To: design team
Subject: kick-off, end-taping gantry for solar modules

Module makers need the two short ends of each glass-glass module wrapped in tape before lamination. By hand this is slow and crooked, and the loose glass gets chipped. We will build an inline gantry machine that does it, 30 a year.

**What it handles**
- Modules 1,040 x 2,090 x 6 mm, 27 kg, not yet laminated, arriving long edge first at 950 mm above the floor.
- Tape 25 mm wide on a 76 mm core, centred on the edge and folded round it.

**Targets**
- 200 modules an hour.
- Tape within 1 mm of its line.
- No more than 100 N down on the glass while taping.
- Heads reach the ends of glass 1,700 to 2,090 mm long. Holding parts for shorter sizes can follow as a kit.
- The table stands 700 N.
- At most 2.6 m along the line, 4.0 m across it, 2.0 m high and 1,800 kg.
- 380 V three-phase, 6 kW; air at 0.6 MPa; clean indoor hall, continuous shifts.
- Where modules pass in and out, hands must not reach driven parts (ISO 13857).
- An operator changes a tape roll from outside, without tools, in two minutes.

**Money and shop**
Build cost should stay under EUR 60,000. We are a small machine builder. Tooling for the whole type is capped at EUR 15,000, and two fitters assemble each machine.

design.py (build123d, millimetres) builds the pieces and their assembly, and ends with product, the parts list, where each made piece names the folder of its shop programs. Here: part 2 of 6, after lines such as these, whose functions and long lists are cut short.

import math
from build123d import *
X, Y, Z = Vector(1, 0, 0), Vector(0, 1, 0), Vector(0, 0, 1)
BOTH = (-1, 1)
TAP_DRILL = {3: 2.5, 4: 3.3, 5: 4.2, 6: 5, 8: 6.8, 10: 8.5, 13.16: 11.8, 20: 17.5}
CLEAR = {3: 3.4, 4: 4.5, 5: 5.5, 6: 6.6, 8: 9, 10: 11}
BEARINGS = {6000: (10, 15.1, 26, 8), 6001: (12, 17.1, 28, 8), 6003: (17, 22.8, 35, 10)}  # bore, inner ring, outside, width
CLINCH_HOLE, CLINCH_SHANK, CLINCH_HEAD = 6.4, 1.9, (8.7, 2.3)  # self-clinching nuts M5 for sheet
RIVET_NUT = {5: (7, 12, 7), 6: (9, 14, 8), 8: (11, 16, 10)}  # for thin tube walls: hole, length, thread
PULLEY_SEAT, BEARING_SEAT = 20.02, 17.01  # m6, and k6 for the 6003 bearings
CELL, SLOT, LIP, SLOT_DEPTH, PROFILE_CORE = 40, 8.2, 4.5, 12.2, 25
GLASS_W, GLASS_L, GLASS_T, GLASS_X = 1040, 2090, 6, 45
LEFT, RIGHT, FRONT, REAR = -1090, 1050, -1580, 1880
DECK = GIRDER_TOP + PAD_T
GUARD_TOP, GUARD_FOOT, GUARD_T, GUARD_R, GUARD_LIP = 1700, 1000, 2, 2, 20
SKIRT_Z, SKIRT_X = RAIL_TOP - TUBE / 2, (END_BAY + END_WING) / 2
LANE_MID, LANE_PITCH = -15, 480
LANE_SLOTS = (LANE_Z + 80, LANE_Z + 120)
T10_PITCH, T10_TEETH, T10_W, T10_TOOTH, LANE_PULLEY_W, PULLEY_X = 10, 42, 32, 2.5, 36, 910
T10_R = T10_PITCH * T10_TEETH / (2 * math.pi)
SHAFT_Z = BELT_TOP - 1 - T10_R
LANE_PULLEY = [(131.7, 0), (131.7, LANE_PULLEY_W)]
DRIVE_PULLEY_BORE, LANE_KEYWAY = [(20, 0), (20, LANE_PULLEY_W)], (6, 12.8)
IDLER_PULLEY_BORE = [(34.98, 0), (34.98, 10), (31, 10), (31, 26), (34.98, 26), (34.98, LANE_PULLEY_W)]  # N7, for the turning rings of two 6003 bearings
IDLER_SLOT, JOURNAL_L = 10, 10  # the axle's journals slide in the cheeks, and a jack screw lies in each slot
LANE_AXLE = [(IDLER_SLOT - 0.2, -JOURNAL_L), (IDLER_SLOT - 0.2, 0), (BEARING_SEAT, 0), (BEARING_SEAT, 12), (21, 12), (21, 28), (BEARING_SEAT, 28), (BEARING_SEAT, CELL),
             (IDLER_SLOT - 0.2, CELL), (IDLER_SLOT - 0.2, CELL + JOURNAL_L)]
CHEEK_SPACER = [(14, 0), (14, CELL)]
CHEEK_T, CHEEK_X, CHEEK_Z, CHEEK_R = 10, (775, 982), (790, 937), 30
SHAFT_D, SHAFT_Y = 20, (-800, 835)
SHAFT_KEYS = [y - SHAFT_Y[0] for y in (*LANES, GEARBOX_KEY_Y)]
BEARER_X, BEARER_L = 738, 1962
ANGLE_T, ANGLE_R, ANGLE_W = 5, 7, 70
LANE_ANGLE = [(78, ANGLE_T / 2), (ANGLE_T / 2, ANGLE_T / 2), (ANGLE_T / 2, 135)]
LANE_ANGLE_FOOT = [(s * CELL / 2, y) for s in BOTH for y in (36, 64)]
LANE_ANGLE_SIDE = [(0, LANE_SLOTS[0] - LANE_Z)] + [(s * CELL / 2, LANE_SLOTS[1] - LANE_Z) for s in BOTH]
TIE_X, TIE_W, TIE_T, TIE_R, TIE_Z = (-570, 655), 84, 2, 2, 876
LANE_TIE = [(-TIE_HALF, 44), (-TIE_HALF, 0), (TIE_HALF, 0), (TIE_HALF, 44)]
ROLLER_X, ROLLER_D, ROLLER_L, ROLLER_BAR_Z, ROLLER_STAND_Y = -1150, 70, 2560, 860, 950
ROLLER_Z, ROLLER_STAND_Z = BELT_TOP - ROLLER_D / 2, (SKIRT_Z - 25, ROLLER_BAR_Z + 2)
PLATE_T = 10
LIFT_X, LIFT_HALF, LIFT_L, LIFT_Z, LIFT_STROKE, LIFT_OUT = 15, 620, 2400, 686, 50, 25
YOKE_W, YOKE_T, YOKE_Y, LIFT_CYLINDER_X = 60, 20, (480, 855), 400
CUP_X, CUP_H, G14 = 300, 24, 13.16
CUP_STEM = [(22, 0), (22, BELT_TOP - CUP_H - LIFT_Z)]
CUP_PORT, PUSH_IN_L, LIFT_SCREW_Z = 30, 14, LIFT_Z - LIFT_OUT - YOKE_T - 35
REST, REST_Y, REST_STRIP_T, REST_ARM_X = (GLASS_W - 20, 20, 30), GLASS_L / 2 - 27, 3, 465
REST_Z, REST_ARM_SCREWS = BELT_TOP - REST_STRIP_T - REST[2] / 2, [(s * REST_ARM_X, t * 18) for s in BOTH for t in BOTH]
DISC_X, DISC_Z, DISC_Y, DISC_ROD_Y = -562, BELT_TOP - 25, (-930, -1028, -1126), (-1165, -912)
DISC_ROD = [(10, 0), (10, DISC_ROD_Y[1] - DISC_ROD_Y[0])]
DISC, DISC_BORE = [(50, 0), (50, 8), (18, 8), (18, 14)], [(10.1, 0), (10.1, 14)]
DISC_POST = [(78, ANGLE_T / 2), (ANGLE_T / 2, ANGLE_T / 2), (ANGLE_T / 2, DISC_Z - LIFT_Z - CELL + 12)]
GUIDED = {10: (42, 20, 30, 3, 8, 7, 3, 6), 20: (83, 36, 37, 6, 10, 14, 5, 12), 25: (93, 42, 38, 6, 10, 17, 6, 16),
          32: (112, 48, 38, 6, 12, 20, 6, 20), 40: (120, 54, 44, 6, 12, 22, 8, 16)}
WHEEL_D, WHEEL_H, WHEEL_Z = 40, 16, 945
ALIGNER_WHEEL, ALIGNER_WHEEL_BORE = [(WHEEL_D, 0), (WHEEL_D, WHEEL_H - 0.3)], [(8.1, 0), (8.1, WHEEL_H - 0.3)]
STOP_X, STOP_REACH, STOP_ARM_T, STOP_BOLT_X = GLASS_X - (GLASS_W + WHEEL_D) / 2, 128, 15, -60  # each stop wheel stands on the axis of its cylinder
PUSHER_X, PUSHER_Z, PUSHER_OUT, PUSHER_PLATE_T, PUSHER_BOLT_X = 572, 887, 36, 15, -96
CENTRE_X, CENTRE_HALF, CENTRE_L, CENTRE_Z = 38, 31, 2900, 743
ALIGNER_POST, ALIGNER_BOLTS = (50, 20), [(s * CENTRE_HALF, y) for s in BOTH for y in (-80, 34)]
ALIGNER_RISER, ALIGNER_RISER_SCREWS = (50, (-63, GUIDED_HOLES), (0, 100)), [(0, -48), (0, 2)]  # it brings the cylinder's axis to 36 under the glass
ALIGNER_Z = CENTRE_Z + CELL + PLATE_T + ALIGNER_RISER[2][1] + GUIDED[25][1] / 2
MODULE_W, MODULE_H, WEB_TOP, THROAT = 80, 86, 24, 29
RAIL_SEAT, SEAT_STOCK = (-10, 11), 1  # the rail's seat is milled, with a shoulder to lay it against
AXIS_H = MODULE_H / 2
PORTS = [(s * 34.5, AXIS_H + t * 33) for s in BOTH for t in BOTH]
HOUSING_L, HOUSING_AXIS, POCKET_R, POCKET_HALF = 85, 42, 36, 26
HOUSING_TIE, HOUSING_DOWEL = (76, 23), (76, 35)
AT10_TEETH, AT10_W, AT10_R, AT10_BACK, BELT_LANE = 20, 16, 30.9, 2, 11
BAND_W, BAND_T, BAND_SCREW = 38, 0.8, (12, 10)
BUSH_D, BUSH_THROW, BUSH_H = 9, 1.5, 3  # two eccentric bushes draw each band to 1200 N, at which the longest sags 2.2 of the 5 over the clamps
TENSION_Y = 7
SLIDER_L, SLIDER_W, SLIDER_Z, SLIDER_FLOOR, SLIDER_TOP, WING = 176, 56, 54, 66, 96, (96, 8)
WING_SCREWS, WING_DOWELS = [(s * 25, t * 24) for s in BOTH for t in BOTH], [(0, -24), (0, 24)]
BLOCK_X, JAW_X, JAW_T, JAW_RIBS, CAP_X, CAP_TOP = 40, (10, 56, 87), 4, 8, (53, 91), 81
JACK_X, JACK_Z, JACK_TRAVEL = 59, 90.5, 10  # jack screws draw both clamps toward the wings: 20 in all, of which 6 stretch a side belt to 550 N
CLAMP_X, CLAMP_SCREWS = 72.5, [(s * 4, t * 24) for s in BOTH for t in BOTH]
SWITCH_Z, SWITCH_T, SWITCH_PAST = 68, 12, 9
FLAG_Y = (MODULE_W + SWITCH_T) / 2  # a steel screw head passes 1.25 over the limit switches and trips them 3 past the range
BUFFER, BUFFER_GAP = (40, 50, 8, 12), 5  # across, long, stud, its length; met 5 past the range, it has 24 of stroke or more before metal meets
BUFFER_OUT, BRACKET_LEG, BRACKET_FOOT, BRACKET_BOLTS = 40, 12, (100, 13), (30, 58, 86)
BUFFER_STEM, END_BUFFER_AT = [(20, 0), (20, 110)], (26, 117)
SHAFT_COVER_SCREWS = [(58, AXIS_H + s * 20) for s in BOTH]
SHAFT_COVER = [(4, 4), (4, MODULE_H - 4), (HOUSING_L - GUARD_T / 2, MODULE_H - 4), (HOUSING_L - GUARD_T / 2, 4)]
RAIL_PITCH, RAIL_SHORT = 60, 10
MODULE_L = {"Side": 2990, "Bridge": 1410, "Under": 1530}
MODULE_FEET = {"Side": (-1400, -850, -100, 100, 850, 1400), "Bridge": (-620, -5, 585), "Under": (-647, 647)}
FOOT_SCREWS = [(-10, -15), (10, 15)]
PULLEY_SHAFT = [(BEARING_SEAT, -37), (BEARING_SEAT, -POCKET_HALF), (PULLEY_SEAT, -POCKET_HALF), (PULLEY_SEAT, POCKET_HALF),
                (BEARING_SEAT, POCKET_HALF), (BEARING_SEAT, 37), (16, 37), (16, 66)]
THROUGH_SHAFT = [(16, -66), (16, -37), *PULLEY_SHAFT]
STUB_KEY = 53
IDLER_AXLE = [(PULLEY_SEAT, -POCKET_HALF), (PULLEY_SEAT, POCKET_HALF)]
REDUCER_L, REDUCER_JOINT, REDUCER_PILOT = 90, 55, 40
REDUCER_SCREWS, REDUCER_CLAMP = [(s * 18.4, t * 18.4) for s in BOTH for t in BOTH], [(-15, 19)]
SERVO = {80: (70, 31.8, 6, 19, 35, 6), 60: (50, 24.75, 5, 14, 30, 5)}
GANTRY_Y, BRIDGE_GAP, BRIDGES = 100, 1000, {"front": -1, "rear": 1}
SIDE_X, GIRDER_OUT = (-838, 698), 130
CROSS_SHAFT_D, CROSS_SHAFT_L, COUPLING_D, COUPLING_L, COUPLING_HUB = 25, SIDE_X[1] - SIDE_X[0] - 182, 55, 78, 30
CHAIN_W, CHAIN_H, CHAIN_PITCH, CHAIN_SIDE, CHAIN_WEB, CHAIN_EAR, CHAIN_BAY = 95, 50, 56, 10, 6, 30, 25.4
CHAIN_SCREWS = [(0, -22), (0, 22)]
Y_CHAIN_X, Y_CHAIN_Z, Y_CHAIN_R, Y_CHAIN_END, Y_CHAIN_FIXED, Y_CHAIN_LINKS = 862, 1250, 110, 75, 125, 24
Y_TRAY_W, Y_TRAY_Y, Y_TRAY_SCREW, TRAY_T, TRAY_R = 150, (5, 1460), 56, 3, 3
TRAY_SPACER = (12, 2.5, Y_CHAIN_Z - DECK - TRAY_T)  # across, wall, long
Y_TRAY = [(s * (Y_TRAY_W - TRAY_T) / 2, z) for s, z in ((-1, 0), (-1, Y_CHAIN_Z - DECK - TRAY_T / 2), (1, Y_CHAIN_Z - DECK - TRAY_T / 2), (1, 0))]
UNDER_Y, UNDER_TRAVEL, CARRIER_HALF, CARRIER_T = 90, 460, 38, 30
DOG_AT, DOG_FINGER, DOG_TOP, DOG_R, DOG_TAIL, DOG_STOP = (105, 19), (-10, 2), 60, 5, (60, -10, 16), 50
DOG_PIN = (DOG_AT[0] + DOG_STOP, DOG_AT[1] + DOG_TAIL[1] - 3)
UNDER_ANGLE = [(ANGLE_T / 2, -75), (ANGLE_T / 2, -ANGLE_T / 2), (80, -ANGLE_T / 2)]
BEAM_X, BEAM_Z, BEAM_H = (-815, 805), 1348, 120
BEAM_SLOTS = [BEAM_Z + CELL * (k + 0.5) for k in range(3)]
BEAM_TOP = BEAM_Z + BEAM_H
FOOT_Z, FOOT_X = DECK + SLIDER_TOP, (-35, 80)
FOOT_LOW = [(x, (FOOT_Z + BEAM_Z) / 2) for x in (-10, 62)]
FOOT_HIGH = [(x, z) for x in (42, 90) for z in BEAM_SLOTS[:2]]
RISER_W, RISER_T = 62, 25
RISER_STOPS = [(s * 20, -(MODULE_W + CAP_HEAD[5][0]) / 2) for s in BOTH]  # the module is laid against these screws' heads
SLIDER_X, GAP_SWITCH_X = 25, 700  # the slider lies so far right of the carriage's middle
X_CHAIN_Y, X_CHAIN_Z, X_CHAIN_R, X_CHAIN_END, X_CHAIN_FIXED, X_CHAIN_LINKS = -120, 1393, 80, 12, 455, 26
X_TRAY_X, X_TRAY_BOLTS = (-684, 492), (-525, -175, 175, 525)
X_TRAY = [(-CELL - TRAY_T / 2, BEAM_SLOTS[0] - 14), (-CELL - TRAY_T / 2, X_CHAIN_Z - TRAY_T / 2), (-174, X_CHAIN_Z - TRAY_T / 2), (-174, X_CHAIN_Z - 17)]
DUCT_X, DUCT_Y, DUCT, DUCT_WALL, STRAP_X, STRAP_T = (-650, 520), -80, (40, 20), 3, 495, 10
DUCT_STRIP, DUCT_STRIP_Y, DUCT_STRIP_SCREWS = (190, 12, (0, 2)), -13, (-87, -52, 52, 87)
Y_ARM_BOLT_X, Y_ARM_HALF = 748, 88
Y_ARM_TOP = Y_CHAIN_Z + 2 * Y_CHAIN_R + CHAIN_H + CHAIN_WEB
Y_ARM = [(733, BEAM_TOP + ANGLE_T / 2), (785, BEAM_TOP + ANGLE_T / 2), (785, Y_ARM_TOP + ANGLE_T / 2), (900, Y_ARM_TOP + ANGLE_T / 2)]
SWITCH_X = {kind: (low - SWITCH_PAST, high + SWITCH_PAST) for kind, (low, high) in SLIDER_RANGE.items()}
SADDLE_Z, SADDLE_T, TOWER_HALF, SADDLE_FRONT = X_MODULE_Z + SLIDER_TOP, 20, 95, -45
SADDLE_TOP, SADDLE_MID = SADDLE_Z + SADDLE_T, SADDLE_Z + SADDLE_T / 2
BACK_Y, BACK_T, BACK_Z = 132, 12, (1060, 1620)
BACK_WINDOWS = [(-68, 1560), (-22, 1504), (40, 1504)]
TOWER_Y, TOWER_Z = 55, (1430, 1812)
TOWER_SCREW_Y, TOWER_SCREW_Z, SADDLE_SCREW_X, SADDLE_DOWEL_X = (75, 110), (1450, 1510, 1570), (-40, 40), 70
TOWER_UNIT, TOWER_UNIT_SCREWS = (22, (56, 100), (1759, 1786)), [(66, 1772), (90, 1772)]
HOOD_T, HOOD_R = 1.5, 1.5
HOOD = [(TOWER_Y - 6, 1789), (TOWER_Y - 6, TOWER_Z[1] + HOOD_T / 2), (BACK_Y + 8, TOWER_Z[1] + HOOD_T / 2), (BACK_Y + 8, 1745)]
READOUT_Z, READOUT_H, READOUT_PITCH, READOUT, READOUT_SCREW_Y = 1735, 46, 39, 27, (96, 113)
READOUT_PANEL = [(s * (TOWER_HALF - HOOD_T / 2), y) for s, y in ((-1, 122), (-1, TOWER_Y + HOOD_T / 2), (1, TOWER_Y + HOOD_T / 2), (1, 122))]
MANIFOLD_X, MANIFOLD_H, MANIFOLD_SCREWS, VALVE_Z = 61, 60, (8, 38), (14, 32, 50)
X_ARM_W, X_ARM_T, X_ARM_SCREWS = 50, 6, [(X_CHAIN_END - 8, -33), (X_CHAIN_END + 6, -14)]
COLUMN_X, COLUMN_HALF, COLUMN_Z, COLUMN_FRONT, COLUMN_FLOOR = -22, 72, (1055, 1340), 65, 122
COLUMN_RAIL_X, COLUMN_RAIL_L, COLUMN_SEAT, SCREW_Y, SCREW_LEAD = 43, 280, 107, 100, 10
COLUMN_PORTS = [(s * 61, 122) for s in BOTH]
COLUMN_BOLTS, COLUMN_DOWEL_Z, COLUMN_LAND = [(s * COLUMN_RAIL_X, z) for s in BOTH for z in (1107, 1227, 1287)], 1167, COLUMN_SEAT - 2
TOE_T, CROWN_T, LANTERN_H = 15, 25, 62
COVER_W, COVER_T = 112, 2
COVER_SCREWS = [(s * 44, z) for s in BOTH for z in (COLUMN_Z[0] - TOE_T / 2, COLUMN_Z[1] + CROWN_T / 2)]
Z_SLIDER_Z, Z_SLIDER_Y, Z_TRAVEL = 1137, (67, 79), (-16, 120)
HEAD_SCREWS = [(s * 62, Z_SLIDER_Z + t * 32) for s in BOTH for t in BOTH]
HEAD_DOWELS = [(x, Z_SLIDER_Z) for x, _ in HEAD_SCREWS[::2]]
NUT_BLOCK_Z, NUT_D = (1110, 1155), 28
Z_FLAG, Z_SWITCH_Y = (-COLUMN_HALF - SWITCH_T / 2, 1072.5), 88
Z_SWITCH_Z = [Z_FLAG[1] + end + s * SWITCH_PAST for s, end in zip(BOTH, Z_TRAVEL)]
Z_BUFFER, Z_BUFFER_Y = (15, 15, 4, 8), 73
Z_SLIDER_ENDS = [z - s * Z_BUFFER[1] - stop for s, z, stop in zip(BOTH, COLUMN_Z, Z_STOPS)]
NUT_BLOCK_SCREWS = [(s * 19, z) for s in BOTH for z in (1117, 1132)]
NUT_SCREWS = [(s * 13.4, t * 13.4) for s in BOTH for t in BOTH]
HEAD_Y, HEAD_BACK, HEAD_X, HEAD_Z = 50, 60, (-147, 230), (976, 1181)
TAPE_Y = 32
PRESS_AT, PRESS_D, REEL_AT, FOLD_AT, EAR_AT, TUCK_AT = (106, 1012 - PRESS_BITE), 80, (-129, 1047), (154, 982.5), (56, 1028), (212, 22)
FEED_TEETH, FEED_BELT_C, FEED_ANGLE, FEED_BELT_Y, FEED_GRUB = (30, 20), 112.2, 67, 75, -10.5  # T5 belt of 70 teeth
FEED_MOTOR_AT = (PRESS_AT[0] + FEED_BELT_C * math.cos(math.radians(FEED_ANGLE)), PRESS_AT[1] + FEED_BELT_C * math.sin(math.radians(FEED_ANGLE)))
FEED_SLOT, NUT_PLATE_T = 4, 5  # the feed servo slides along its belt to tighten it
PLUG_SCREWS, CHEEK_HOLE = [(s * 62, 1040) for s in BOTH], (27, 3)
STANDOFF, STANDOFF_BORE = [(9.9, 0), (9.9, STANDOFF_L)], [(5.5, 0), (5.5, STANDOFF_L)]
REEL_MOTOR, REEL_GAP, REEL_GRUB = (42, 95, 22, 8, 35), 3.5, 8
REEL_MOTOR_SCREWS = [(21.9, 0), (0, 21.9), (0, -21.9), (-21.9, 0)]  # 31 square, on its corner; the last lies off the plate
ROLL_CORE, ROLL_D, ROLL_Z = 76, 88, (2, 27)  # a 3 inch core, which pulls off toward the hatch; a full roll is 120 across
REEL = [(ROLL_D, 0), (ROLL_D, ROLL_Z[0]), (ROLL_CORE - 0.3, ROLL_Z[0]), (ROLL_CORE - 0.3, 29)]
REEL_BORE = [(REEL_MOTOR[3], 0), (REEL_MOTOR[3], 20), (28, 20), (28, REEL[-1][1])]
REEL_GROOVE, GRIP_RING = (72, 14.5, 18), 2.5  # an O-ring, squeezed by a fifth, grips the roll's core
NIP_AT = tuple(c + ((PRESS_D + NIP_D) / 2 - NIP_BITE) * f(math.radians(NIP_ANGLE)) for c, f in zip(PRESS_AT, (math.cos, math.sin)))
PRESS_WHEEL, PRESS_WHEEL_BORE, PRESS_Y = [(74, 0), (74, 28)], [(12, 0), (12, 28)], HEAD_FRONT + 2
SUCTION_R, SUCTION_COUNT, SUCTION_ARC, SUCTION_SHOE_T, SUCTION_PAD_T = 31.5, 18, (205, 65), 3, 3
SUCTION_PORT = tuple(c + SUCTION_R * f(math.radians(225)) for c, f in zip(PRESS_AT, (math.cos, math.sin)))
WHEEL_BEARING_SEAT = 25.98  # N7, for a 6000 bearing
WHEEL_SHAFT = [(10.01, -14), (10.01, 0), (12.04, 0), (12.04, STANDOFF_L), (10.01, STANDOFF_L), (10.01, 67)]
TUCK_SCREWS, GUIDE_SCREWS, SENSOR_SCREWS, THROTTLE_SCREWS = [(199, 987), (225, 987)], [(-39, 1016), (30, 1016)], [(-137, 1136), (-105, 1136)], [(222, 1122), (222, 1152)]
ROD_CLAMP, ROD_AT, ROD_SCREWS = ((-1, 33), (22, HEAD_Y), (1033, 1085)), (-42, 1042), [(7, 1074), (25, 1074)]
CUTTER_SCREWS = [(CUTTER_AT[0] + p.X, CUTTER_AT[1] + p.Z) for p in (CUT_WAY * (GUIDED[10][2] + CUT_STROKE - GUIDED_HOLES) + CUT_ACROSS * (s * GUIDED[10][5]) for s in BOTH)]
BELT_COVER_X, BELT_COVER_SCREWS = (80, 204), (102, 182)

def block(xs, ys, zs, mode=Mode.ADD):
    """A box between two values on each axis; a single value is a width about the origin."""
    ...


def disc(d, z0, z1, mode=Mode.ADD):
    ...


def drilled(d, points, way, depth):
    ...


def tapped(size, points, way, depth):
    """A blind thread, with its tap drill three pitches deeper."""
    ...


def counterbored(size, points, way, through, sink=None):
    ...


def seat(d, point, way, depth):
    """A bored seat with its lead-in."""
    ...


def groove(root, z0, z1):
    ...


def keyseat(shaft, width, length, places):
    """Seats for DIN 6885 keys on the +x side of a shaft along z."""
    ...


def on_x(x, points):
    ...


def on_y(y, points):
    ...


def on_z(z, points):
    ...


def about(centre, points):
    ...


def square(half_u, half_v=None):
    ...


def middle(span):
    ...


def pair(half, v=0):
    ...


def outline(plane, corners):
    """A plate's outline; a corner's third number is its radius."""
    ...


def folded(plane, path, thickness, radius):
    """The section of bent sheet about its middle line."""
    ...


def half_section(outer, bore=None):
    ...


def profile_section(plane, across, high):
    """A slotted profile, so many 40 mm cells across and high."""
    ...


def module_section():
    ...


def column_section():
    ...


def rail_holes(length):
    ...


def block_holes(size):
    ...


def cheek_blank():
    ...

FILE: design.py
def make_idler_cheek():
    with BuildPart() as cheek:
        cheek_blank()
        with BuildSketch(Plane.XZ), Locations((PULLEY_X + 42, SHAFT_Z)):  # the axle slides here to tighten the belt
            SlotCenterToCenter(100, IDLER_SLOT)
        extrude(amount=CHEEK_T, both=True, mode=Mode.SUBTRACT)
    return cheek.part


def make_cheek_spacer():
    with BuildPart() as spacer:
        revolve(half_section(CHEEK_SPACER), Axis.Z)
        tapped(6, [(0, 0, 0)], Z, 12)
        tapped(6, [(0, 0, CELL)], -Z, 12)
    return spacer.part


def t10_grooves():
    """Grooves for a T10 belt to DIN 7721."""
    with BuildSketch() as grooves, PolarLocations(LANE_PULLEY[0][0] / 2, T10_TEETH):
        Polygon((-2.6, -2), (0.3, -3.15), (0.3, 3.15), (-2.6, 2), align=None)
    extrude(grooves.sketch, LANE_PULLEY_W, mode=Mode.SUBTRACT)


def make_lane_drive_pulley():
    with BuildPart() as pulley:
        revolve(half_section(LANE_PULLEY, DRIVE_PULLEY_BORE), Axis.Z)
        t10_grooves()
        block((0, LANE_KEYWAY[1]), LANE_KEYWAY[0], (0, LANE_PULLEY_W), Mode.SUBTRACT)  # keyway, DIN 6885
        drilled(6, [(0, 0, LANE_PULLEY_W / 2)], -X, T10_R)
        drilled(CLEAR[6], [(-24, 0, LANE_PULLEY_W / 2)], -X, T10_R)
    return pulley.part


def make_lane_idler_pulley():
    with BuildPart() as pulley:
        revolve(half_section(LANE_PULLEY, IDLER_PULLEY_BORE), Axis.Z)
        t10_grooves()
    return pulley.part


def make_lane_axle():
    with BuildPart() as axle:
        revolve(half_section(LANE_AXLE), Axis.Z)
        drilled(5, [(0, -IDLER_SLOT / 2, z) for z in (-JOURNAL_L / 2, CELL + JOURNAL_L / 2)], Y, IDLER_SLOT)
    return axle.part


def make_drive_shaft():
    with BuildPart() as shaft:
        disc(SHAFT_D, 0, SHAFT_Y[1] - SHAFT_Y[0])
        keyseat(SHAFT_D, 6, 32, SHAFT_KEYS)
    return shaft.part


def make_lane_angle():
    with BuildPart() as angle:
        extrude(folded(Plane.YZ, LANE_ANGLE, ANGLE_T, ANGLE_R), ANGLE_W / 2, both=True)
        drilled(CLEAR[8], on_z(0, LANE_ANGLE_FOOT), Z, ANGLE_T)
        drilled(CLEAR[8], on_y(0, LANE_ANGLE_SIDE), Y, ANGLE_T)
    return angle.part


def make_lane_tie():
    with BuildPart() as tie:
        extrude(folded(Plane.YZ, LANE_TIE, TIE_T, TIE_R), TIE_W / 2, both=True)
        with GridLocations(44, 70, 2, 5):
            Hole(CLEAR[8] / 2)
        drilled(CLEAR[8], on_y(-LANE_PITCH / 2, pair(24, LANE_SLOTS[1] - TIE_Z)), Y, LANE_PITCH)
    return tie.part


def make_roller_bar():
    with BuildPart() as bar:
        extrude(profile_section(Plane.XZ, 1, 2), ROLLER_L / 2, both=True)
        for s in BOTH:
            drilled(8, [(0, s * ROLLER_L / 2, t * CELL / 2) for t in BOTH], Y * -s, 20)
    return bar.part


def make_roller_stand():
    with BuildPart() as stand:
        block((-PLATE_T, 0), 2 * CELL, ROLLER_STAND_Z)
        fillet(stand.edges().filter_by(Axis.X), 5)
        drilled(CLEAR[8], on_x(0, pair(CELL / 2, SKIRT_Z) + pair(CELL / 2, ROLLER_BAR_Z - CELL / 2)), -X, PLATE_T)
    return stand.part


def make_roller_cheek():
    reach = ROLLER_X - LEFT - CELL / 2
    with BuildPart() as cheek:
        extrude(outline(Plane.XZ, [(-20, -40, 5), (20, -40, 5), (20, 40, 5), (reach + 20, 75, 10), (reach - 20, 75, 10), (reach - 20, 35, 10)]), PLATE_T / 2, both=True)
        drilled(CLEAR[8], on_y(-PLATE_T / 2, [(0, -CELL / 2), (0, CELL / 2), (reach, ROLLER_Z - ROLLER_BAR_Z)]), Y, PLATE_T)
    return cheek.part


# Lift and aligners

def make_lift_bar():
    with BuildPart() as bar:
        extrude(profile_section(Plane.XZ, 1, 1), LIFT_L / 2, both=True)
    return bar.part


def make_centre_bar():
    with BuildPart() as bar:
        extrude(profile_section(Plane.XZ, 1, 1), CENTRE_L / 2, both=True)
    return bar.part


def make_lift_yoke():
    with BuildPart() as yoke:
        block(2 * LIFT_HALF + CELL, YOKE_W, YOKE_T)
        rods = [p for x, _ in pair(LIFT_CYLINDER_X) for p in about((x, 0), pair(GUIDED[40][5]))]
        drilled(CLEAR[8], on_z(YOKE_T / 2, square(LIFT_HALF, 15) + rods + about((GLASS_X - LIFT_X, 0), pair(CUP_X))), -Z, YOKE_T)
        drilled(CLEAR[6], on_z(YOKE_T / 2, about((GLASS_X - LIFT_X, 0), REST_ARM_SCREWS)), -Z, YOKE_T)
    return yoke.part


def make_rest_arm():
    w, reach, z = YOKE_W / 2, REST_Y - REST[1] / 2 - YOKE_Y[1], REST_Z - LIFT_Z
    with BuildPart() as arm:
        extrude(outline(Plane.YZ, [(-w, 0), (w, 0), (reach, z - REST[2] / 2), (reach, z + 10), (reach - 43, z + 10, 10), (-w, 25, 10)]), PLATE_T / 2, both=True)
        tapped(6, [(0, y, 0) for _, y in REST_ARM_SCREWS[:2]], Z, 12)
        tapped(6, [(0, reach, z)], -Y, 14)
    return arm.part


def make_edge_rest():
    with BuildPart() as rest:
        block(*REST)
        drilled(CLEAR[6], on_y(REST[1] / 2, pair(REST_ARM_X)), -Y, REST[1])
    return rest.part


def make_cup_stem():
    (d, _), (_, top) = CUP_STEM
    with BuildPart() as stem:
        revolve(half_section(CUP_STEM), Axis.Z)
        tapped(8, [(0, 0, 0)], Z, 18)
        drilled(G14, [(0, 0, top)], -Z, 12)  # G1/4 for the cup
        drilled(TAP_DRILL[G14], [(0, 0, top)], -Z, CUP_PORT + 6)
        drilled(5, [(d / 2, 0, top - CUP_PORT)], -X, d / 2)
    return stem.part


def make_disc_post():
    reach, top = DISC_X - LIFT_X + LIFT_HALF, DISC_POST[-1][1]
    with BuildPart() as post:
        extrude(folded(Plane.YZ.offset(-CELL / 2), DISC_POST, ANGLE_T, ANGLE_R), CELL / 2 + reach + 12, dir=X)
        extrude(outline(Plane.XZ, [(-CELL / 2, 45), (reach - 12, top), (-CELL / 2, top)]), ANGLE_T, both=True, mode=Mode.SUBTRACT)
        drilled(CLEAR[8], [(0, y, 0) for _, y in LANE_ANGLE_FOOT[:2]], Z, ANGLE_T)
        drilled(CLEAR[5], [(reach, 0, top - 12)], Y, ANGLE_T)
    return post.part


def make_disc_rod():
    with BuildPart() as rod:
        revolve(half_section(DISC_ROD), Axis.Z)
        tapped(5, [(0, 0, 0)], Z, 13)
        tapped(5, [(0, 0, DISC_ROD[1][1])], -Z, 13)
    return rod.part


def make_support_disc():
    with BuildPart() as wheel:
        revolve(half_section(DISC, DISC_BORE), Axis.Z)
        drilled(4, [(0, 0, DISC[1][1] / 2)], X, DISC[0][0] / 2)
    return wheel.part


def make_aligner_wheel():
    with BuildPart() as wheel:
        revolve(half_section(ALIGNER_WHEEL, ALIGNER_WHEEL_BORE), Axis.Z)
    return wheel.part


def make_stop_arm():
    face, toe, end = -GUIDED[32][1] / 2, STOP_BOLT_X - 16, STOP_REACH + 32
    back = face - STOP_ARM_T
    with BuildPart() as arm:
        extrude(outline(Plane.XY, [(face, 0), (face, end), (back, end, 3), (back, PLATE_T, 12), (toe, PLATE_T, 3), (toe, 0)]), 0.75 * CELL, both=True)
        drilled(CLEAR[8], [(STOP_BOLT_X, 0, s * CELL / 2) for s in BOTH], Y, PLATE_T)
        drilled(6, on_x(face, about((STOP_REACH, 0), pair(GUIDED[32][5]))), -X, STOP_ARM_T)
    return arm.part


def make_pusher_plate():
    with BuildPart() as plate:
        block((PUSHER_BOLT_X - 14, 14), PUSHER_PLATE_T, (LANE_SLOTS[0] - 15, LANE_SLOTS[1] + 15))
        fillet(plate.edges().filter_by(Axis.Y), 3)
        drilled(CLEAR[8], [(PUSHER_BOLT_X, -PUSHER_PLATE_T / 2, z) for z in LANE_SLOTS], Y, PUSHER_PLATE_T)
        drilled(5, [(0, -PUSHER_PLATE_T / 2, PUSHER_Z + s * GUIDED[20][5]) for s in BOTH], Y, PUSHER_PLATE_T)
    return plate.part


def make_pusher_adapter():
    half = GUIDED[20][5]
    with BuildPart() as plate:
        block((0, PLATE_T), (-PUSHER_OUT - half - 8, 8), 2 * half + 18)
        fillet(plate.edges().filter_by(Axis.X), 3)
        counterbored(5, [(0, 0, s * half) for s in BOTH], X, PLATE_T)
        drilled(5, [(0, -PUSHER_OUT + s * half, 0) for s in BOTH], X, PLATE_T)
    return plate.part


def make_aligner_base():
    with BuildPart() as plate:
        block(2 * CENTRE_HALF + CELL, (-94, 48), (0, PLATE_T))
        fillet(plate.edges().filter_by(Axis.Z), 5)
        drilled(CLEAR[8], on_z(0, ALIGNER_BOLTS + ALIGNER_RISER_SCREWS), Z, PLATE_T)
    return plate.part


def make_aligner_riser():
    with BuildPart() as riser:
        block(*ALIGNER_RISER)
        tapped(8, on_z(0, ALIGNER_RISER_SCREWS), Z, 18)
        tapped(6, on_z(ALIGNER_RISER[2][1], pair(GUIDED[25][5])), -Z, 15)
    return riser.part


def make_aligner_post():
    top = WHEEL_Z - ALIGNER_Z
    with BuildPart() as post:
        block(ALIGNER_POST[0], (0, ALIGNER_POST[1]), (-19, top))
        counterbored(6, on_y(ALIGNER_POST[1], pair(GUIDED[25][5])), -Y, ALIGNER_POST[1], 9)
        tapped(6, [(0, ALIGNER_POST[1] / 2, top)], -Z, 12)
    return post.part


# Belt modules: the body's underside lies on z = 0 and runs along x

def module_body(kind):
    half = MODULE_L[kind] / 2
    with BuildPart() as body:
        extrude(module_section(), half, both=True)
        block(2 * half, RAIL_SEAT, (WEB_TOP, WEB_TOP + SEAT_STOCK), Mode.SUBTRACT)
        drilled(5, [(x, 0, WEB_TOP) for x in rail_holes(2 * half - RAIL_SHORT)], -Z, 8)
        drilled(6, [(x + u, v, 0) for x in MODULE_FEET[kind] for u, v in FOOT_SCREWS], Z, 8)
        for s in BOTH:
            drilled(5, on_x(s * half, PORTS), X * -s, 18)
            drilled(4, [(x, s * MODULE_W / 2, SWITCH_Z) for x in SWITCH_X[kind]], Y * -s, MODULE_W / 2 - THROAT)
    return body.part


def make_side_module_body():
    return module_body("Side")


def make_bridge_module_body():
    return module_body("Bridge")


def make_under_module_body():
    return module_body("Under")


def cover_band(kind):
    reach = MODULE_L[kind] / 2 + BAND_SCREW[0]
    with BuildPart() as band:
        block(2 * reach + 24, BAND_W, (0, BAND_T))
        drilled(CLEAR[4], [(-reach, s * BAND_SCREW[1], 0) for s in BOTH], Z, BAND_T)
        drilled(BUSH_D + 0.5, [(reach - 0.25, s * (BAND_SCREW[1] - BUSH_THROW), 0) for s in BOTH], Z, BAND_T)
    return band.part


def make_side_cover_band():
    return cover_band("Side")


def make_bridge_cover_band():
    return cover_band("Bridge")


def make_under_cover_band():
    return cover_band("Under")


def make_eccentric_bush():
    with BuildPart() as bush:
        hexagon(13, 0, BUSH_H)
        disc(BUSH_D, 0.1 - BAND_T, 0)
        drilled(CLEAR[4], [(0, BUSH_THROW, -BAND_T)], Z, BAND_T + BUSH_H)
    return bush.part


def housing_blank():
    """Half an end housing: split at y = 0, the pulley's axis at z = 0. Turned over, it is its own mate."""
    w = MODULE_W / 2
    block((0, HOUSING_L), (0, w), MODULE_H)
    drilled(2 * POCKET_R, [(HOUSING_AXIS, 0, 0)], Y, POCKET_HALF)
    block((0, HOUSING_AXIS), (0, POCKET_HALF), 2 * POCKET_R, Mode.SUBTRACT)
    drilled(CLEAR[5], [(0, y, z - AXIS_H) for y, z in PORTS if y > 0], X, HOUSING_L)
    counterbored(5, [(HOUSING_TIE[0], w, HOUSING_TIE[1])], -Y, w)
    tapped(5, [(HOUSING_TIE[0], 0, -HOUSING_TIE[1])], Y, 13)
    drilled(6, [(HOUSING_DOWEL[0], 0, s * HOUSING_DOWEL[1]) for s in BOTH], Y, 11)  # ISO 2338 dowels
    for s in BOTH:
        drilled(4, [(*BAND_SCREW, s * AXIS_H)], Z * -s, AXIS_H - POCKET_R)


def make_drive_housing_half():
    w = MODULE_W / 2
    with BuildPart() as half:
        housing_blank()
        drilled(30, [(HOUSING_AXIS, 0, 0)], Y, w)
        seat(BEARINGS[6003][2], (HOUSING_AXIS, POCKET_HALF, 0), Y, BEARINGS[6003][3] + 0.2)
        seat(REDUCER_PILOT, (HOUSING_AXIS, w, 0), -Y, 2)
        counterbored(5, on_y(POCKET_HALF, about((HOUSING_AXIS, 0), REDUCER_SCREWS)), Y, w - POCKET_HALF)
    return half.part


def make_idler_housing_half():
    with BuildPart() as half:
        housing_blank()
        with BuildSketch(Plane.XZ.offset(-MODULE_W / 2)), Locations((HOUSING_AXIS - 10, 0)):
            RectangleRounded(56, 24, 4.5)
        extrude(amount=7, mode=Mode.SUBTRACT)
        with BuildSketch(Plane.XZ), Locations((HOUSING_AXIS - 8, 0)):
            SlotCenterToCenter(18, CLEAR[6])
        extrude(amount=-MODULE_W / 2, mode=Mode.SUBTRACT)
        drilled(CLEAR[5], [(HOUSING_L, TENSION_Y, 0)], -X, 12)
        tapped(4, on_y(MODULE_W / 2, about((HOUSING_AXIS + 4, 0), square(16, 25))), -Y, 8)
    return half.part


def make_pulley_shaft():
    with BuildPart() as shaft:
        revolve(half_section(PULLEY_SHAFT), Axis.Z)
        keyseat(20, 6, 18, (-BELT_LANE - 1, BELT_LANE + 1))
        keyseat(16, 5, 20, [STUB_KEY])
    return shaft.part


def make_through_shaft():
    with BuildPart() as shaft:
        revolve(half_section(THROUGH_SHAFT), Axis.Z)
        keyseat(20, 6, 18, (-BELT_LANE - 1, BELT_LANE + 1))
        keyseat(16, 5, 20, (-STUB_KEY, STUB_KEY))
    return shaft.part


def make_idler_axle():
    with BuildPart() as axle:
        revolve(half_section(IDLER_AXLE), Axis.Z)
        for s in BOTH:
            tapped(6, [(0, 0, s * POCKET_HALF)], Z * -s, 11)
        drilled(5, [(PULLEY_SEAT / 2, 0, -TENSION_Y)], -X, PULLEY_SEAT)
    return axle.part


def make_cross_shaft():
    with BuildPart() as shaft:
        disc(CROSS_SHAFT_D, -CROSS_SHAFT_L / 2, CROSS_SHAFT_L / 2)
    return shaft.part


def make_slider():
    with BuildPart() as slider:
        block(SLIDER_L, SLIDER_W, (SLIDER_Z, SLIDER_FLOOR))
        for s in BOTH:
            block(WING[0], (s * (SLIDER_W / 2 - WING[1]), s * SLIDER_W / 2), (SLIDER_FLOOR, SLIDER_TOP))
        for s in BOTH:
            counterbored(5, on_z(SLIDER_TOP, about((s * BLOCK_X, 0), block_holes(20))), -Z, SLIDER_TOP - SLIDER_Z, SLIDER_TOP - SLIDER_FLOOR + 5.2)
            drilled(4, on_z(SLIDER_Z, about((s * CLAMP_X, 0), CLAMP_SCREWS)), Z, SLIDER_FLOOR - SLIDER_Z)
            tapped(4, [(s * WING[0] / 2, y, JACK_Z) for _, y in WING_DOWELS], X * -s, 16)
        tapped(5, on_z(SLIDER_TOP, WING_SCREWS), -Z, 13)
        drilled(5, on_z(SLIDER_TOP, WING_DOWELS), -Z, 9)  # ISO 2338 dowels
    return slider.part


def clamp_slots():
    with BuildSketch(Plane.XY.offset(SLIDER_FLOOR)) as slots, Locations(*about((CLAMP_X, 0), WING_DOWELS)):
        SlotCenterToCenter(JACK_TRAVEL + 2 * CLAMP_SCREWS[-1][0], CLEAR[4])
    extrude(slots.sketch, CAP_TOP - SLIDER_FLOOR, mode=Mode.SUBTRACT)


def clamp_outline(z, shoulder, end, tongue, radius):
    """A tongue reaches in between the slider's wings."""
    half = [(JAW_X[0], tongue), (shoulder, tongue, radius), (shoulder, SLIDER_W / 2), (end, SLIDER_W / 2)]
    return outline(Plane.XY.offset(z), half + [(c[0], -c[1], *c[2:]) for c in half[::-1]])


def make_right_belt_clamp():
    crest = AXIS_H + AT10_R
    with BuildPart() as clamp:
        extrude(clamp_outline(SLIDER_FLOOR, *JAW_X[1:], 19.5, 3), JAW_T, dir=Z)
        with Locations((JAW_X[2] + 2 - 5 * JAW_RIBS, BELT_LANE, crest)), GridLocations(10, 1, JAW_RIBS, 1):  # ribs between the AT10 teeth
            Box(2.5, AT10_W, crest - SLIDER_FLOOR, align=(Align.CENTER, Align.CENTER, Align.MAX))
        clamp_slots()
    return clamp.part


def make_left_belt_clamp():
    return mirror(make_right_belt_clamp(), Plane.YZ)


def make_right_clamp_cap():
    back, jaw = AXIS_H + AT10_R + AT10_BACK, SLIDER_FLOOR + JAW_T
    with BuildPart() as cap:
        extrude(clamp_outline(back, *CAP_X, 15, 4.5), CAP_TOP - back, dir=Z)
        block((0, CAP_X[1]), (-SLIDER_W / 2, BELT_LANE - AT10_W / 2), (back, back + 1), Mode.SUBTRACT)  # the other bridge's belt passes here
        for s in BOTH:
            side = (s * (SLIDER_W / 2 - WING[1]), s * SLIDER_W / 2)
            block(CAP_X, side, (jaw, CAP_TOP))  # the screws clamp through these legs
            block((JAW_X[2], CAP_X[1]), side, (jaw - 2, jaw))  # a lip takes the clamp along
            block((CAP_X[0], JACK_X), side, (CAP_TOP, SLIDER_TOP - 1))
        drilled(CLEAR[4], [(CAP_X[0], y, JACK_Z) for _, y in WING_DOWELS], X, JACK_X - CAP_X[0])
        clamp_slots()
    return cap.part


def make_left_clamp_cap():
    return mirror(make_right_clamp_cap(), Plane.YZ)


def make_module_end_plate():
    w, (y, z) = MODULE_W / 2, END_BUFFER_AT
    with BuildPart() as plate:
        extrude(outline(Plane.YZ, [(-w, 0, 3), (w + 30, 0, 3), (w + 30, MODULE_H, 5), (y + 14, z + 16, 5), (y - 14, z + 16, 5), (-w, MODULE_H, 5)]), PLATE_T / 2, both=True)
        drilled(CLEAR[5], on_x(-PLATE_T / 2, PORTS + SHAFT_COVER_SCREWS), X, PLATE_T)
        drilled(CLEAR[8], on_x(-PLATE_T / 2, [END_BUFFER_AT]), X, PLATE_T)
    return plate.part


def make_buffer_stem():
    d, top = BUFFER_STEM[-1]
    with BuildPart() as stem:
        revolve(half_section(BUFFER_STEM), Axis.Z)
        tapped(8, [(0, 0, 0)], Z, 18)
        tapped(8, [(0, 0, top)], -Z, 18)
        drilled(CLEAR[6], [(-d / 2, 0, top / 2)], X, d)  # for a tommy bar
    return stem.part


def make_buffer_bracket():
    (toe, thick), top = BRACKET_FOOT, BUFFER_OUT + 22
    with BuildPart() as bracket:
        extrude(outline(Plane.XY, [(-BRACKET_LEG, 0), (toe, 0), (toe, thick), (0, thick, 6.5), (0, top), (-BRACKET_LEG, top)]), CELL / 2, both=True)
        counterbored(8, [(x, thick, 0) for x in BRACKET_BOLTS], -Y, thick, thick - ANGLE_T)
        drilled(BUFFER[2], [(0, BUFFER_OUT, 0)], -X, BRACKET_LEG)
    return bracket.part


def shaft_cover_screws():
    return [(s * ((SIDE_X[1] - SIDE_X[0]) / 2 - y), z) for s in BOTH for y, z in SHAFT_COVER_SCREWS]


def make_shaft_cover():
    with BuildPart() as cover:
        extrude(folded(Plane.YZ, SHAFT_COVER, GUARD_T, GUARD_R), (SIDE_X[1] - SIDE_X[0] - MODULE_W) / 2 - 2, both=True)
        drilled(CLINCH_HOLE, on_y(HOUSING_L, shaft_cover_screws()), -Y, GUARD_T)
    return cover.part


def make_under_angle():
    with BuildPart() as angle:
        extrude(folded(Plane.XZ, UNDER_ANGLE, ANGLE_T, ANGLE_R), ANGLE_W / 2, both=True)
        drilled(CLEAR[8], on_x(0, pair(CELL / 2, -1.5 * CELL)), X, ANGLE_T)
        drilled(7.5, on_z(0, about((BEARER_X - CELL - MODULE_FEET["Under"][1], 0), FOOT_SCREWS)), -Z, ANGLE_T)
    return angle.part


def make_dog_carrier():
    w, end = CARRIER_HALF, DOG_PIN[0] + 8
    with BuildPart() as carrier:
        extrude(outline(Plane.XY, [(-w, -32), (w, -32), (w, 0, 12), (end, 0), (end, 20), (w, 20, 12), (w, 90), (-w, 90)]), CARRIER_T, dir=Z)
        counterbored(5, on_z(CARRIER_T, WING_SCREWS), -Z, CARRIER_T)
        drilled(5, on_z(0, WING_DOWELS), Z, 10)  # ISO 2338 dowels
        tapped(5, [(0, FLAG_Y, 0)], Z, 12)
        tapped(6, on_y(0, [DOG_AT]), Y, 12)
        drilled(6, on_y(0, [DOG_PIN]), Y, 20)
    return carrier.part

def make_pusher_dog():
    (face, back), (tail, low, high) = DOG_FINGER, DOG_TAIL
    with BuildPart() as dog:
        extrude(outline(Plane.XZ, [(face, low, 8), (tail, low, 3), (tail, high, 3), (back, high, 10), (back, DOG_TOP, DOG_R), (face, DOG_TOP, 3)]), ALIGNER_WHEEL[1][1], dir=-Y)
        drilled(ALIGNER_WHEEL_BORE[0][0], [(0, 0, 0)], -Y, WHEEL_H)
    return dog.part


def make_side_chain_tray():
    with BuildPart() as tray:
        extrude(folded(Plane.XZ.offset(-Y_TRAY_Y[0]), Y_TRAY, TRAY_T, TRAY_R), Y_TRAY_Y[1] - Y_TRAY_Y[0], dir=Y)
        drilled(7.5, [(s * Y_TRAY_SCREW, y, Y_CHAIN_Z - DECK) for s in BOTH for y in MODULE_FEET["Side"][3:]], -Z, TRAY_T)
        drilled(CLINCH_HOLE, [(v, BRIDGE_GAP / 2 - Y_CHAIN_FIXED, Y_CHAIN_Z - DECK) for _, v in CHAIN_SCREWS], -Z, TRAY_T)
    return tray.part


def make_tray_spacer():
    d, wall, length = TRAY_SPACER
    with BuildPart() as spacer:
        disc(d, 0, length)
        disc(d - 2 * wall, 0, length, Mode.SUBTRACT)
    return spacer.part


# Bridge

def make_bridge_beam():
    with BuildPart() as beam:
        extrude(profile_section(Plane.YZ, 2, 3), (BEAM_X[1] - BEAM_X[0]) / 2, both=True)
    return beam.part


def make_foot_block():
    with BuildPart() as foot:
        block(FOOT_X, 2 * CELL, (0, BEAM_Z - FOOT_Z))
        counterbored(5, [(v, u, BEAM_Z - FOOT_Z) for u, v in WING_SCREWS], -Z, BEAM_Z - FOOT_Z, 8)
        drilled(5, [(v, u, 0) for u, v in WING_DOWELS], Z, 10)  # ISO 2338 dowels
        tapped(5, [(FLAG_Y, 0, 0)], Z, 12)
        for s in BOTH:
            tapped(8, on_y(s * CELL, about((0, -FOOT_Z), FOOT_LOW)), Y * -s, 18)
    return foot.part


def make_foot_plate():
    top = BEAM_SLOTS[1] + 16 - FOOT_Z
    with BuildPart() as plate:
        extrude(outline(Plane.XZ, [(FOOT_X[0], 4, 3), (FOOT_X[1], 4, 3), (106, 38, 5), (106, top, 3), (26, top, 3), (26, 38, 9), (FOOT_X[0], 38, 3)]), PLATE_T / 2, both=True)
        drilled(CLEAR[8], on_y(-PLATE_T / 2, about((0, -FOOT_Z), FOOT_LOW + FOOT_HIGH)), Y, PLATE_T)
    return plate.part


def make_module_riser():
    with BuildPart() as riser:
        block(RISER_W, (-CELL - PLATE_T, CELL - 10), (0, RISER_T))
        block(RISER_W, (-CELL - PLATE_T, -CELL), (-33, 0))
        counterbored(6, on_z(0, square(*FOOT_SCREWS[1])), Z, RISER_T, 7.5)
        drilled(CLEAR[8], on_y(-CELL, pair(CELL / 2, -CELL / 2)), -Y, PLATE_T)
        tapped(5, on_z(RISER_T, RISER_STOPS), -Z, 14)
    return riser.part


def make_bridge_chain_tray():
    with BuildPart() as tray:
        extrude(folded(Plane.YZ, X_TRAY, TRAY_T, TRAY_R), (X_TRAY_X[1] - X_TRAY_X[0]) / 2, both=True)
        drilled(CLEAR[8], [(x, -CELL, BEAM_SLOTS[0]) for x in X_TRAY_BOLTS], -Y, TRAY_T)
        drilled(CLINCH_HOLE, on_z(X_CHAIN_Z, either_hand(about((X_CHAIN_FIXED - middle(X_TRAY_X), X_CHAIN_Y), CHAIN_SCREWS))), -Z, TRAY_T)
    return tray.part


def make_cable_duct():
    with BuildPart() as duct:
        block(DUCT_X[1] - DUCT_X[0], *DUCT)
        block(DUCT_X[1] - DUCT_X[0], DUCT[0] - 2 * DUCT_WALL, DUCT[1] - 2 * DUCT_WALL, Mode.SUBTRACT)
        drilled(RIVET_NUT[5][0], on_z(DUCT[1] / 2, pair(STRAP_X)), -Z, DUCT_WALL)
        drilled(4, [(x, DUCT_STRIP_Y, DUCT[1] / 2) for x in DUCT_STRIP_SCREWS], -Z, DUCT_WALL)
    return duct.part


def make_duct_strip():
    with BuildPart() as strip:
        block(*DUCT_STRIP)
        drilled(CLEAR[4], [(x, 0, 0) for x in DUCT_STRIP_SCREWS], Z, DUCT_STRIP[2][1])
    return strip.part


def make_duct_strap():
    with BuildPart() as strap:
        block(30, (DUCT_Y - 15, 0), STRAP_T)
        fillet(strap.edges().filter_by(Axis.Z), 3)
        drilled(CLEAR[8], [(0, -CELL / 2, -STRAP_T / 2)], Z, STRAP_T)
        drilled(CLEAR[5], [(0, DUCT_Y, -STRAP_T / 2)], Z, STRAP_T)
    return strap.part


def make_side_chain_arm():
    with BuildPart() as arm:
        extrude(folded(Plane.XZ, Y_ARM, ANGLE_T, ANGLE_R), Y_ARM_HALF, both=True)
        drilled(CLEAR[8], [(Y_ARM_BOLT_X, s * CELL / 2, BEAM_TOP) for s in BOTH], Z, ANGLE_T)
        drilled(CLEAR[6], [(Y_CHAIN_X + v, s * Y_CHAIN_END, Y_ARM_TOP) for s in BOTH for _, v in CHAIN_SCREWS], Z, ANGLE_T)
    return arm.part


# Carriage. The rear one is the front one's mirror image, so its plates carry the holes of both hands

def either_hand(points):
    return sorted({(s * u, v) for u, v in points for s in BOTH})


def make_saddle():
    with BuildPart() as saddle:
        block(2 * TOWER_HALF, (SADDLE_FRONT, BACK_Y), (SADDLE_Z, SADDLE_TOP))
        with BuildSketch(Plane.XY.offset(SADDLE_Z)), Locations((0, 80)):  # cable way
            RectangleRounded(130, 48, 12)
        extrude(amount=SADDLE_T, mode=Mode.SUBTRACT)
        counterbored(5, on_z(SADDLE_TOP, either_hand(about((SLIDER_X, 0), WING_SCREWS))), -Z, SADDLE_T)
        drilled(5, on_z(SADDLE_Z, either_hand(about((SLIDER_X, 0), WING_DOWELS))), Z, 10)  # ISO 2338 dowels
        drilled(6, on_y(BACK_Y, pair(SADDLE_DOWEL_X, SADDLE_MID)), -Y, 11)
        tapped(5, [(0, FLAG_Y, SADDLE_Z)], Z, 12)
        tapped(5, on_z(SADDLE_TOP, either_hand(X_ARM_SCREWS + [(MANIFOLD_X, y) for y in MANIFOLD_SCREWS])), -Z, 12)
        tapped(6, [(x, BACK_Y, SADDLE_MID) for x in SADDLE_SCREW_X], -Y, 15)
        for s in BOTH:
            tapped(6, [(s * TOWER_HALF, y, SADDLE_MID) for y in TOWER_SCREW_Y], X * -s, 13)
    return saddle.part


def make_back_plate():
    w, (z0, z1) = TOWER_HALF + PLATE_T, BACK_Z
    left, right = COLUMN_X - COLUMN_HALF, COLUMN_X + COLUMN_HALF
    with BuildPart() as plate:
        extrude(outline(Plane.XZ, [(left, z0, 3), (right, z0, 3), (right, COLUMN_Z[1], 20), (w, TOWER_Z[0], 10), (w, z1, 3), (-w, z1, 3), (-w, TOWER_Z[0], 10), (left, COLUMN_Z[1], 20)]), BACK_T / 2, both=True)
        drilled(40, on_y(-BACK_T / 2, BACK_WINDOWS), Y, BACK_T)
        drilled(CLEAR[6], on_y(-BACK_T / 2, about((COLUMN_X, 0), COLUMN_BOLTS) + [(x, SADDLE_MID) for x in SADDLE_SCREW_X]), Y, BACK_T)
        drilled(6, on_y(-BACK_T / 2, about((COLUMN_X, 0), pair(COLUMN_RAIL_X, COLUMN_DOWEL_Z)) + pair(SADDLE_DOWEL_X, SADDLE_MID)), Y, BACK_T)  # ISO 2338 dowels
        drilled(CLEAR[5], [(s * (w - PLATE_T / 2), -BACK_T / 2, z) for s in BOTH for z in TOWER_SCREW_Z], Y, BACK_T)
    return plate.part


def make_tower_cheek():
    with BuildPart() as cheek:
        block(PLATE_T, (TOWER_Y, BACK_Y), TOWER_Z)
        drilled(CLEAR[6], [(-PLATE_T / 2, y, SADDLE_MID) for y in TOWER_SCREW_Y], X, PLATE_T)
        drilled(4, on_x(-PLATE_T / 2, [(y, READOUT_Z) for y in READOUT_SCREW_Y] + TOWER_UNIT_SCREWS), X, PLATE_T)
        tapped(4, [(0, y, TOWER_Z[1]) for y in TOWER_SCREW_Y], -Z, 9)
        tapped(5, [(0, BACK_Y, z) for z in TOWER_SCREW_Z], -Y, 15)
    return cheek.part


def make_hood():
    with BuildPart() as hood:
        extrude(folded(Plane.YZ, HOOD, HOOD_T, HOOD_R), TOWER_HALF + PLATE_T + 2, both=True)
        drilled(CLEAR[4], [(s * (TOWER_HALF + PLATE_T / 2), y, TOWER_Z[1]) for s in BOTH for y in TOWER_SCREW_Y], Z, HOOD_T)
    return hood.part


def make_readout_panel():
    with BuildPart() as panel:
        extrude(folded(Plane.XY, READOUT_PANEL, HOOD_T, HOOD_R), READOUT_H / 2, both=True)
        with Locations((0, TOWER_Y, 0)), GridLocations(READOUT_PITCH, 1, 3, 1):
            Box(READOUT + 0.4, 4 * HOOD_T, READOUT + 0.4, mode=Mode.SUBTRACT)
        drilled(CLEAR[4], [(-TOWER_HALF, y, 0) for y in READOUT_SCREW_Y], X, 2 * TOWER_HALF)
    return panel.part


def make_bridge_chain_arm():
    with BuildPart() as arm:
        block((X_CHAIN_END - X_ARM_W / 2, X_CHAIN_END + X_ARM_W / 2), (X_CHAIN_Y - CHAIN_W / 2, -5), X_ARM_T)
        fillet(arm.edges().filter_by(Axis.Z), 4)
        drilled(CLEAR[5], on_z(-X_ARM_T / 2, X_ARM_SCREWS), Z, X_ARM_T)
        drilled(CLEAR[6], on_z(-X_ARM_T / 2, about((X_CHAIN_END, X_CHAIN_Y), CHAIN_SCREWS)), Z, X_ARM_T)
    return arm.part


# Column

def make_column_body():
    z0, z1 = COLUMN_Z
    with BuildPart() as body:
        extrude(column_section(), z1 - z0, dir=Z)
        for s in BOTH:  # both rail seats and their shoulders are milled in one setting
            block((s * (COLUMN_RAIL_X - 7.5), s * (COLUMN_RAIL_X + 9)), (COLUMN_LAND, COLUMN_SEAT), COLUMN_Z, Mode.SUBTRACT)
            drilled(4, [(s * COLUMN_HALF, Z_SWITCH_Y, Z_SWITCH_Z[1])], X * -s, 8)
        drilled(6, on_y(BACK_Y, pair(COLUMN_RAIL_X, COLUMN_DOWEL_Z)), -Y, 11)  # ISO 2338 dowels
        tapped(4, [(s * COLUMN_RAIL_X, COLUMN_SEAT, (z0 + z1) / 2 + z) for s in BOTH for z in rail_holes(COLUMN_RAIL_L)], Y, 9)
        tapped(6, on_y(BACK_Y, COLUMN_BOLTS), -Y, 15)
        drilled(6, on_z(z0, COLUMN_PORTS), Z, 18)
        drilled(6, on_z(z1, COLUMN_PORTS), -Z, 18)
    return body.part


def make_column_toe():
    with BuildPart() as toe:
        block(2 * COLUMN_HALF, (COLUMN_FRONT, BACK_Y), (-TOE_T, 0))
        drilled(18, [(0, SCREW_Y, 0)], -Z, TOE_T)
        seat(BEARINGS[6000][2], (0, SCREW_Y, 0), -Z, BEARINGS[6000][3] + 1)  # the floating bearing
        counterbored(6, on_z(-TOE_T, COLUMN_PORTS), Z, TOE_T)
        tapped(4, on_y(COLUMN_FRONT, pair(COVER_SCREWS[0][0], -TOE_T / 2)), Y, 8)
        tapped(4, [(0, Z_BUFFER_Y, 0)], -Z, 10)
        for s in BOTH:
            tapped(4, [(s * COLUMN_HALF, Z_SWITCH_Y, Z_SWITCH_Z[0] - COLUMN_Z[0])], X * -s, 10)
    return toe.part


def make_column_crown():
    with BuildPart() as crown:
        block(2 * COLUMN_HALF, (COLUMN_FRONT, BACK_Y), (0, CROWN_T))
        drilled(24, [(0, SCREW_Y, 0)], Z, CROWN_T)
        seat(BEARINGS[6001][2], (0, SCREW_Y, 0), Z, BEARINGS[6001][3])
        seat(BEARINGS[6001][2], (0, SCREW_Y, CROWN_T), -Z, BEARINGS[6001][3])
        counterbored(6, on_z(CROWN_T, COLUMN_PORTS), -Z, CROWN_T)
        tapped(5, on_z(CROWN_T, about((0, SCREW_Y), square(SERVO[60][1]))), -Z, 12)
        tapped(4, on_y(COLUMN_FRONT, pair(COVER_SCREWS[0][0], CROWN_T / 2)), Y, 8)
        tapped(4, [(0, Z_BUFFER_Y, 0)], Z, 10)
    return crown.part


def make_motor_lantern():
    with BuildPart() as lantern:
        block(60, 60, (0, LANTERN_H))
        drilled(40, [(0, 0, 0)], Z, LANTERN_H)
        seat(SERVO[60][0], (0, 0, LANTERN_H), -Z, 4)
        drilled(CLEAR[5], on_z(0, square(SERVO[60][1])), Z, LANTERN_H)
        drilled(14, [(0, -30, 20)], Y, 60)  # for the coupling's key
    return lantern.part


def make_column_slider():
    y0, y1 = Z_SLIDER_Y
    with BuildPart() as slider:
        block(2 * HEAD_SCREWS[-1][0] + 10, Z_SLIDER_Y, Z_SLIDER_ENDS)
        for x, z in HEAD_SCREWS:  # these posts pass the cover's edges
            block((x - 5, x + 5), (HEAD_BACK, y0), (z - 12, z + 12))
        for x, z in HEAD_DOWELS:
            block((x - 5, x + 5), (HEAD_BACK, y0), (z - 7, z + 7))
        tapped(5, on_y(HEAD_BACK, HEAD_SCREWS), Y, 13)
        drilled(6, on_y(HEAD_BACK, HEAD_DOWELS), Y, y1 - HEAD_BACK)  # ISO 2338 dowels
        counterbored(4, on_y(y0, [p for x, z in pair(COLUMN_RAIL_X, Z_SLIDER_Z) for p in about((x, z), block_holes(15))]), Y, y1 - y0)
        counterbored(5, on_y(y0, NUT_BLOCK_SCREWS), Y, y1 - y0)
    return slider.part


def make_nut_block():
    z0, z1 = NUT_BLOCK_Z
    with BuildPart() as housing:
        block(48, (Z_SLIDER_Y[1], SCREW_Y + 19), NUT_BLOCK_Z)
        seat(NUT_D + 0.5, (0, SCREW_Y, z1), -Z, z1 - z0)
        tapped(4, on_z(z1, about((0, SCREW_Y), NUT_SCREWS)), -Z, 10)
        tapped(5, on_y(Z_SLIDER_Y[1], NUT_BLOCK_SCREWS), Y, 12)
    return housing.part


def make_column_cover():
    with BuildPart() as cover:
        block(COVER_W, (COLUMN_FRONT - COVER_T, COLUMN_FRONT), (COLUMN_Z[0] - TOE_T, COLUMN_Z[1] + CROWN_T))
        drilled(CLEAR[4], on_y(COLUMN_FRONT, COVER_SCREWS), -Y, COVER_T)
    return cover.part


# Tape head

def make_head_plate():
    (x0, x1), (z0, z1), face = HEAD_X, HEAD_Z, -PLATE_T / 2
    with BuildPart() as plate:
        extrude(outline(Plane.XZ, [(x0 + 52, z0, 5), (x1, z0, 3), (x1, z1, 3), (x0, z1, 3), (x0, z0 + 52, 5)]), PLATE_T / 2, both=True)
        drilled(CLEAR[5], on_y(face, HEAD_SCREWS), Y, PLATE_T)
        drilled(6, on_y(face, HEAD_DOWELS), Y, PLATE_T)  # ISO 2338 dowels, flush with its face
        drilled(CLEAR[4], on_y(face, THROTTLE_SCREWS), Y, PLATE_T)
        drilled(5, on_y(face, [NIP_AT, FOLD_AT, EAR_AT, SUCTION_PORT, Z_FLAG, *TUCK_SCREWS, *ROD_SCREWS, *GUIDE_SCREWS, *SENSOR_SCREWS, *PLUG_SCREWS]), Y, PLATE_T)
        drilled(3, on_y(face, CUTTER_SCREWS), Y, PLATE_T)
        drilled(REEL_MOTOR[2], on_y(face, [REEL_AT]), Y, PLATE_T)
        drilled(CLEAR[3], on_y(face, about(REEL_AT, REEL_MOTOR_SCREWS[:3])), Y, PLATE_T)
        drilled(SERVO[60][0] + FEED_SLOT, on_y(face, [FEED_MOTOR_AT]), Y, PLATE_T)
        with BuildSketch(Plane.XZ), Locations(*about(FEED_MOTOR_AT, square(SERVO[60][1]))):
            SlotCenterToCenter(FEED_SLOT, CLEAR[5], rotation=FEED_ANGLE)
        extrude(amount=PLATE_T, both=True, mode=Mode.SUBTRACT)
        drilled(WHEEL_BEARING_SEAT, on_y(face, [PRESS_AT]), Y, PLATE_T)
        tapped(4, [(x, 0, z1) for x in BELT_COVER_SCREWS], -Z, 9)
    return plate.part


def make_nut_plate():
    with BuildPart() as plate:
        extrude(outline(Plane.XZ, [(-31, -31, 3), (31, -31, 3), (31, 31, 3), (18, 31, 3), (18, -18, 10), (-18, -18, 10), (-18, 31, 3), (-31, 31, 3)]), NUT_PLATE_T / 2, both=True)
        drilled(5, on_y(-NUT_PLATE_T / 2, square(SERVO[60][1])), Y, NUT_PLATE_T)
    return plate.part


def suction_arc(thickness):
    with BuildPart() as arc:
        with BuildSketch(Plane.XZ):
            with BuildLine(mode=Mode.PRIVATE):
                path = CenterArc((0, 0), SUCTION_R, *SUCTION_ARC)
            SlotArc(path, 11)
            SlotArc(path, 4, mode=Mode.SUBTRACT)
        extrude(amount=thickness / 2, both=True)
    return arc.part


def make_suction_shoe():
    return suction_arc(SUCTION_SHOE_T)


def make_suction_pad():
    return suction_arc(SUCTION_PAD_T)


def make_wheel_cheek():
    ears = [(x - PRESS_AT[0], z - PRESS_AT[1]) for x, z in (EAR_AT, FOLD_AT)]
    with BuildPart() as cheek:
        with BuildSketch(Plane.XZ) as shape:
            Circle(PRESS_D / 2 - 2)
            for ear in ears:
                SlotCenterPoint((ear[0] / 2, ear[1] / 2), ear, 14)
            fillet([v for v in shape.vertices() if abs(math.hypot(v.X, v.Y) - PRESS_D / 2 + 2) < 0.01 and abs(v.Y) > 0.01], 10)
        extrude(amount=PLATE_T / 2, both=True)
        drilled(CLEAR[5], on_y(-PLATE_T / 2, ears + [CHEEK_HOLE]), Y, PLATE_T)
        drilled(WHEEL_BEARING_SEAT, [(0, -PLATE_T / 2, 0)], Y, PLATE_T)
    return cheek.part


def make_standoff():
    with BuildPart() as standoff:
        revolve(half_section(STANDOFF, STANDOFF_BORE), Axis.Z)
    return standoff.part


def make_tape_reel():
    with BuildPart() as reel:
        revolve(half_section(REEL, REEL_BORE), Axis.Z)
        groove(*REEL_GROOVE)
        drilled(4, [(0, 0, REEL_GRUB)], -X, ROLL_CORE)
        drilled(CLEAR[4], [(-14, 0, REEL_GRUB)], -X, ROLL_CORE)
    return reel.part


def suction_holes():
    with Locations((0, 0, TAPE_Y - PRESS_Y)), PolarLocations(SUCTION_R, SUCTION_COUNT):
        Cylinder(1, 10, rotation=(0, 90, 0), align=(Align.CENTER, Align.CENTER, Align.MIN), mode=Mode.SUBTRACT)


def make_press_wheel():
    with BuildPart() as wheel:
        revolve(half_section(PRESS_WHEEL, PRESS_WHEEL_BORE), Axis.Z)
        with Locations((0, 0, PRESS_WHEEL[1][1])), PolarLocations(SUCTION_R, SUCTION_COUNT):
            Hole(1.6, 16)
        suction_holes()
    return wheel.part


def make_wheel_shaft():
    with BuildPart() as shaft:
        revolve(half_section(WHEEL_SHAFT), Axis.Z)
    return shaft.part
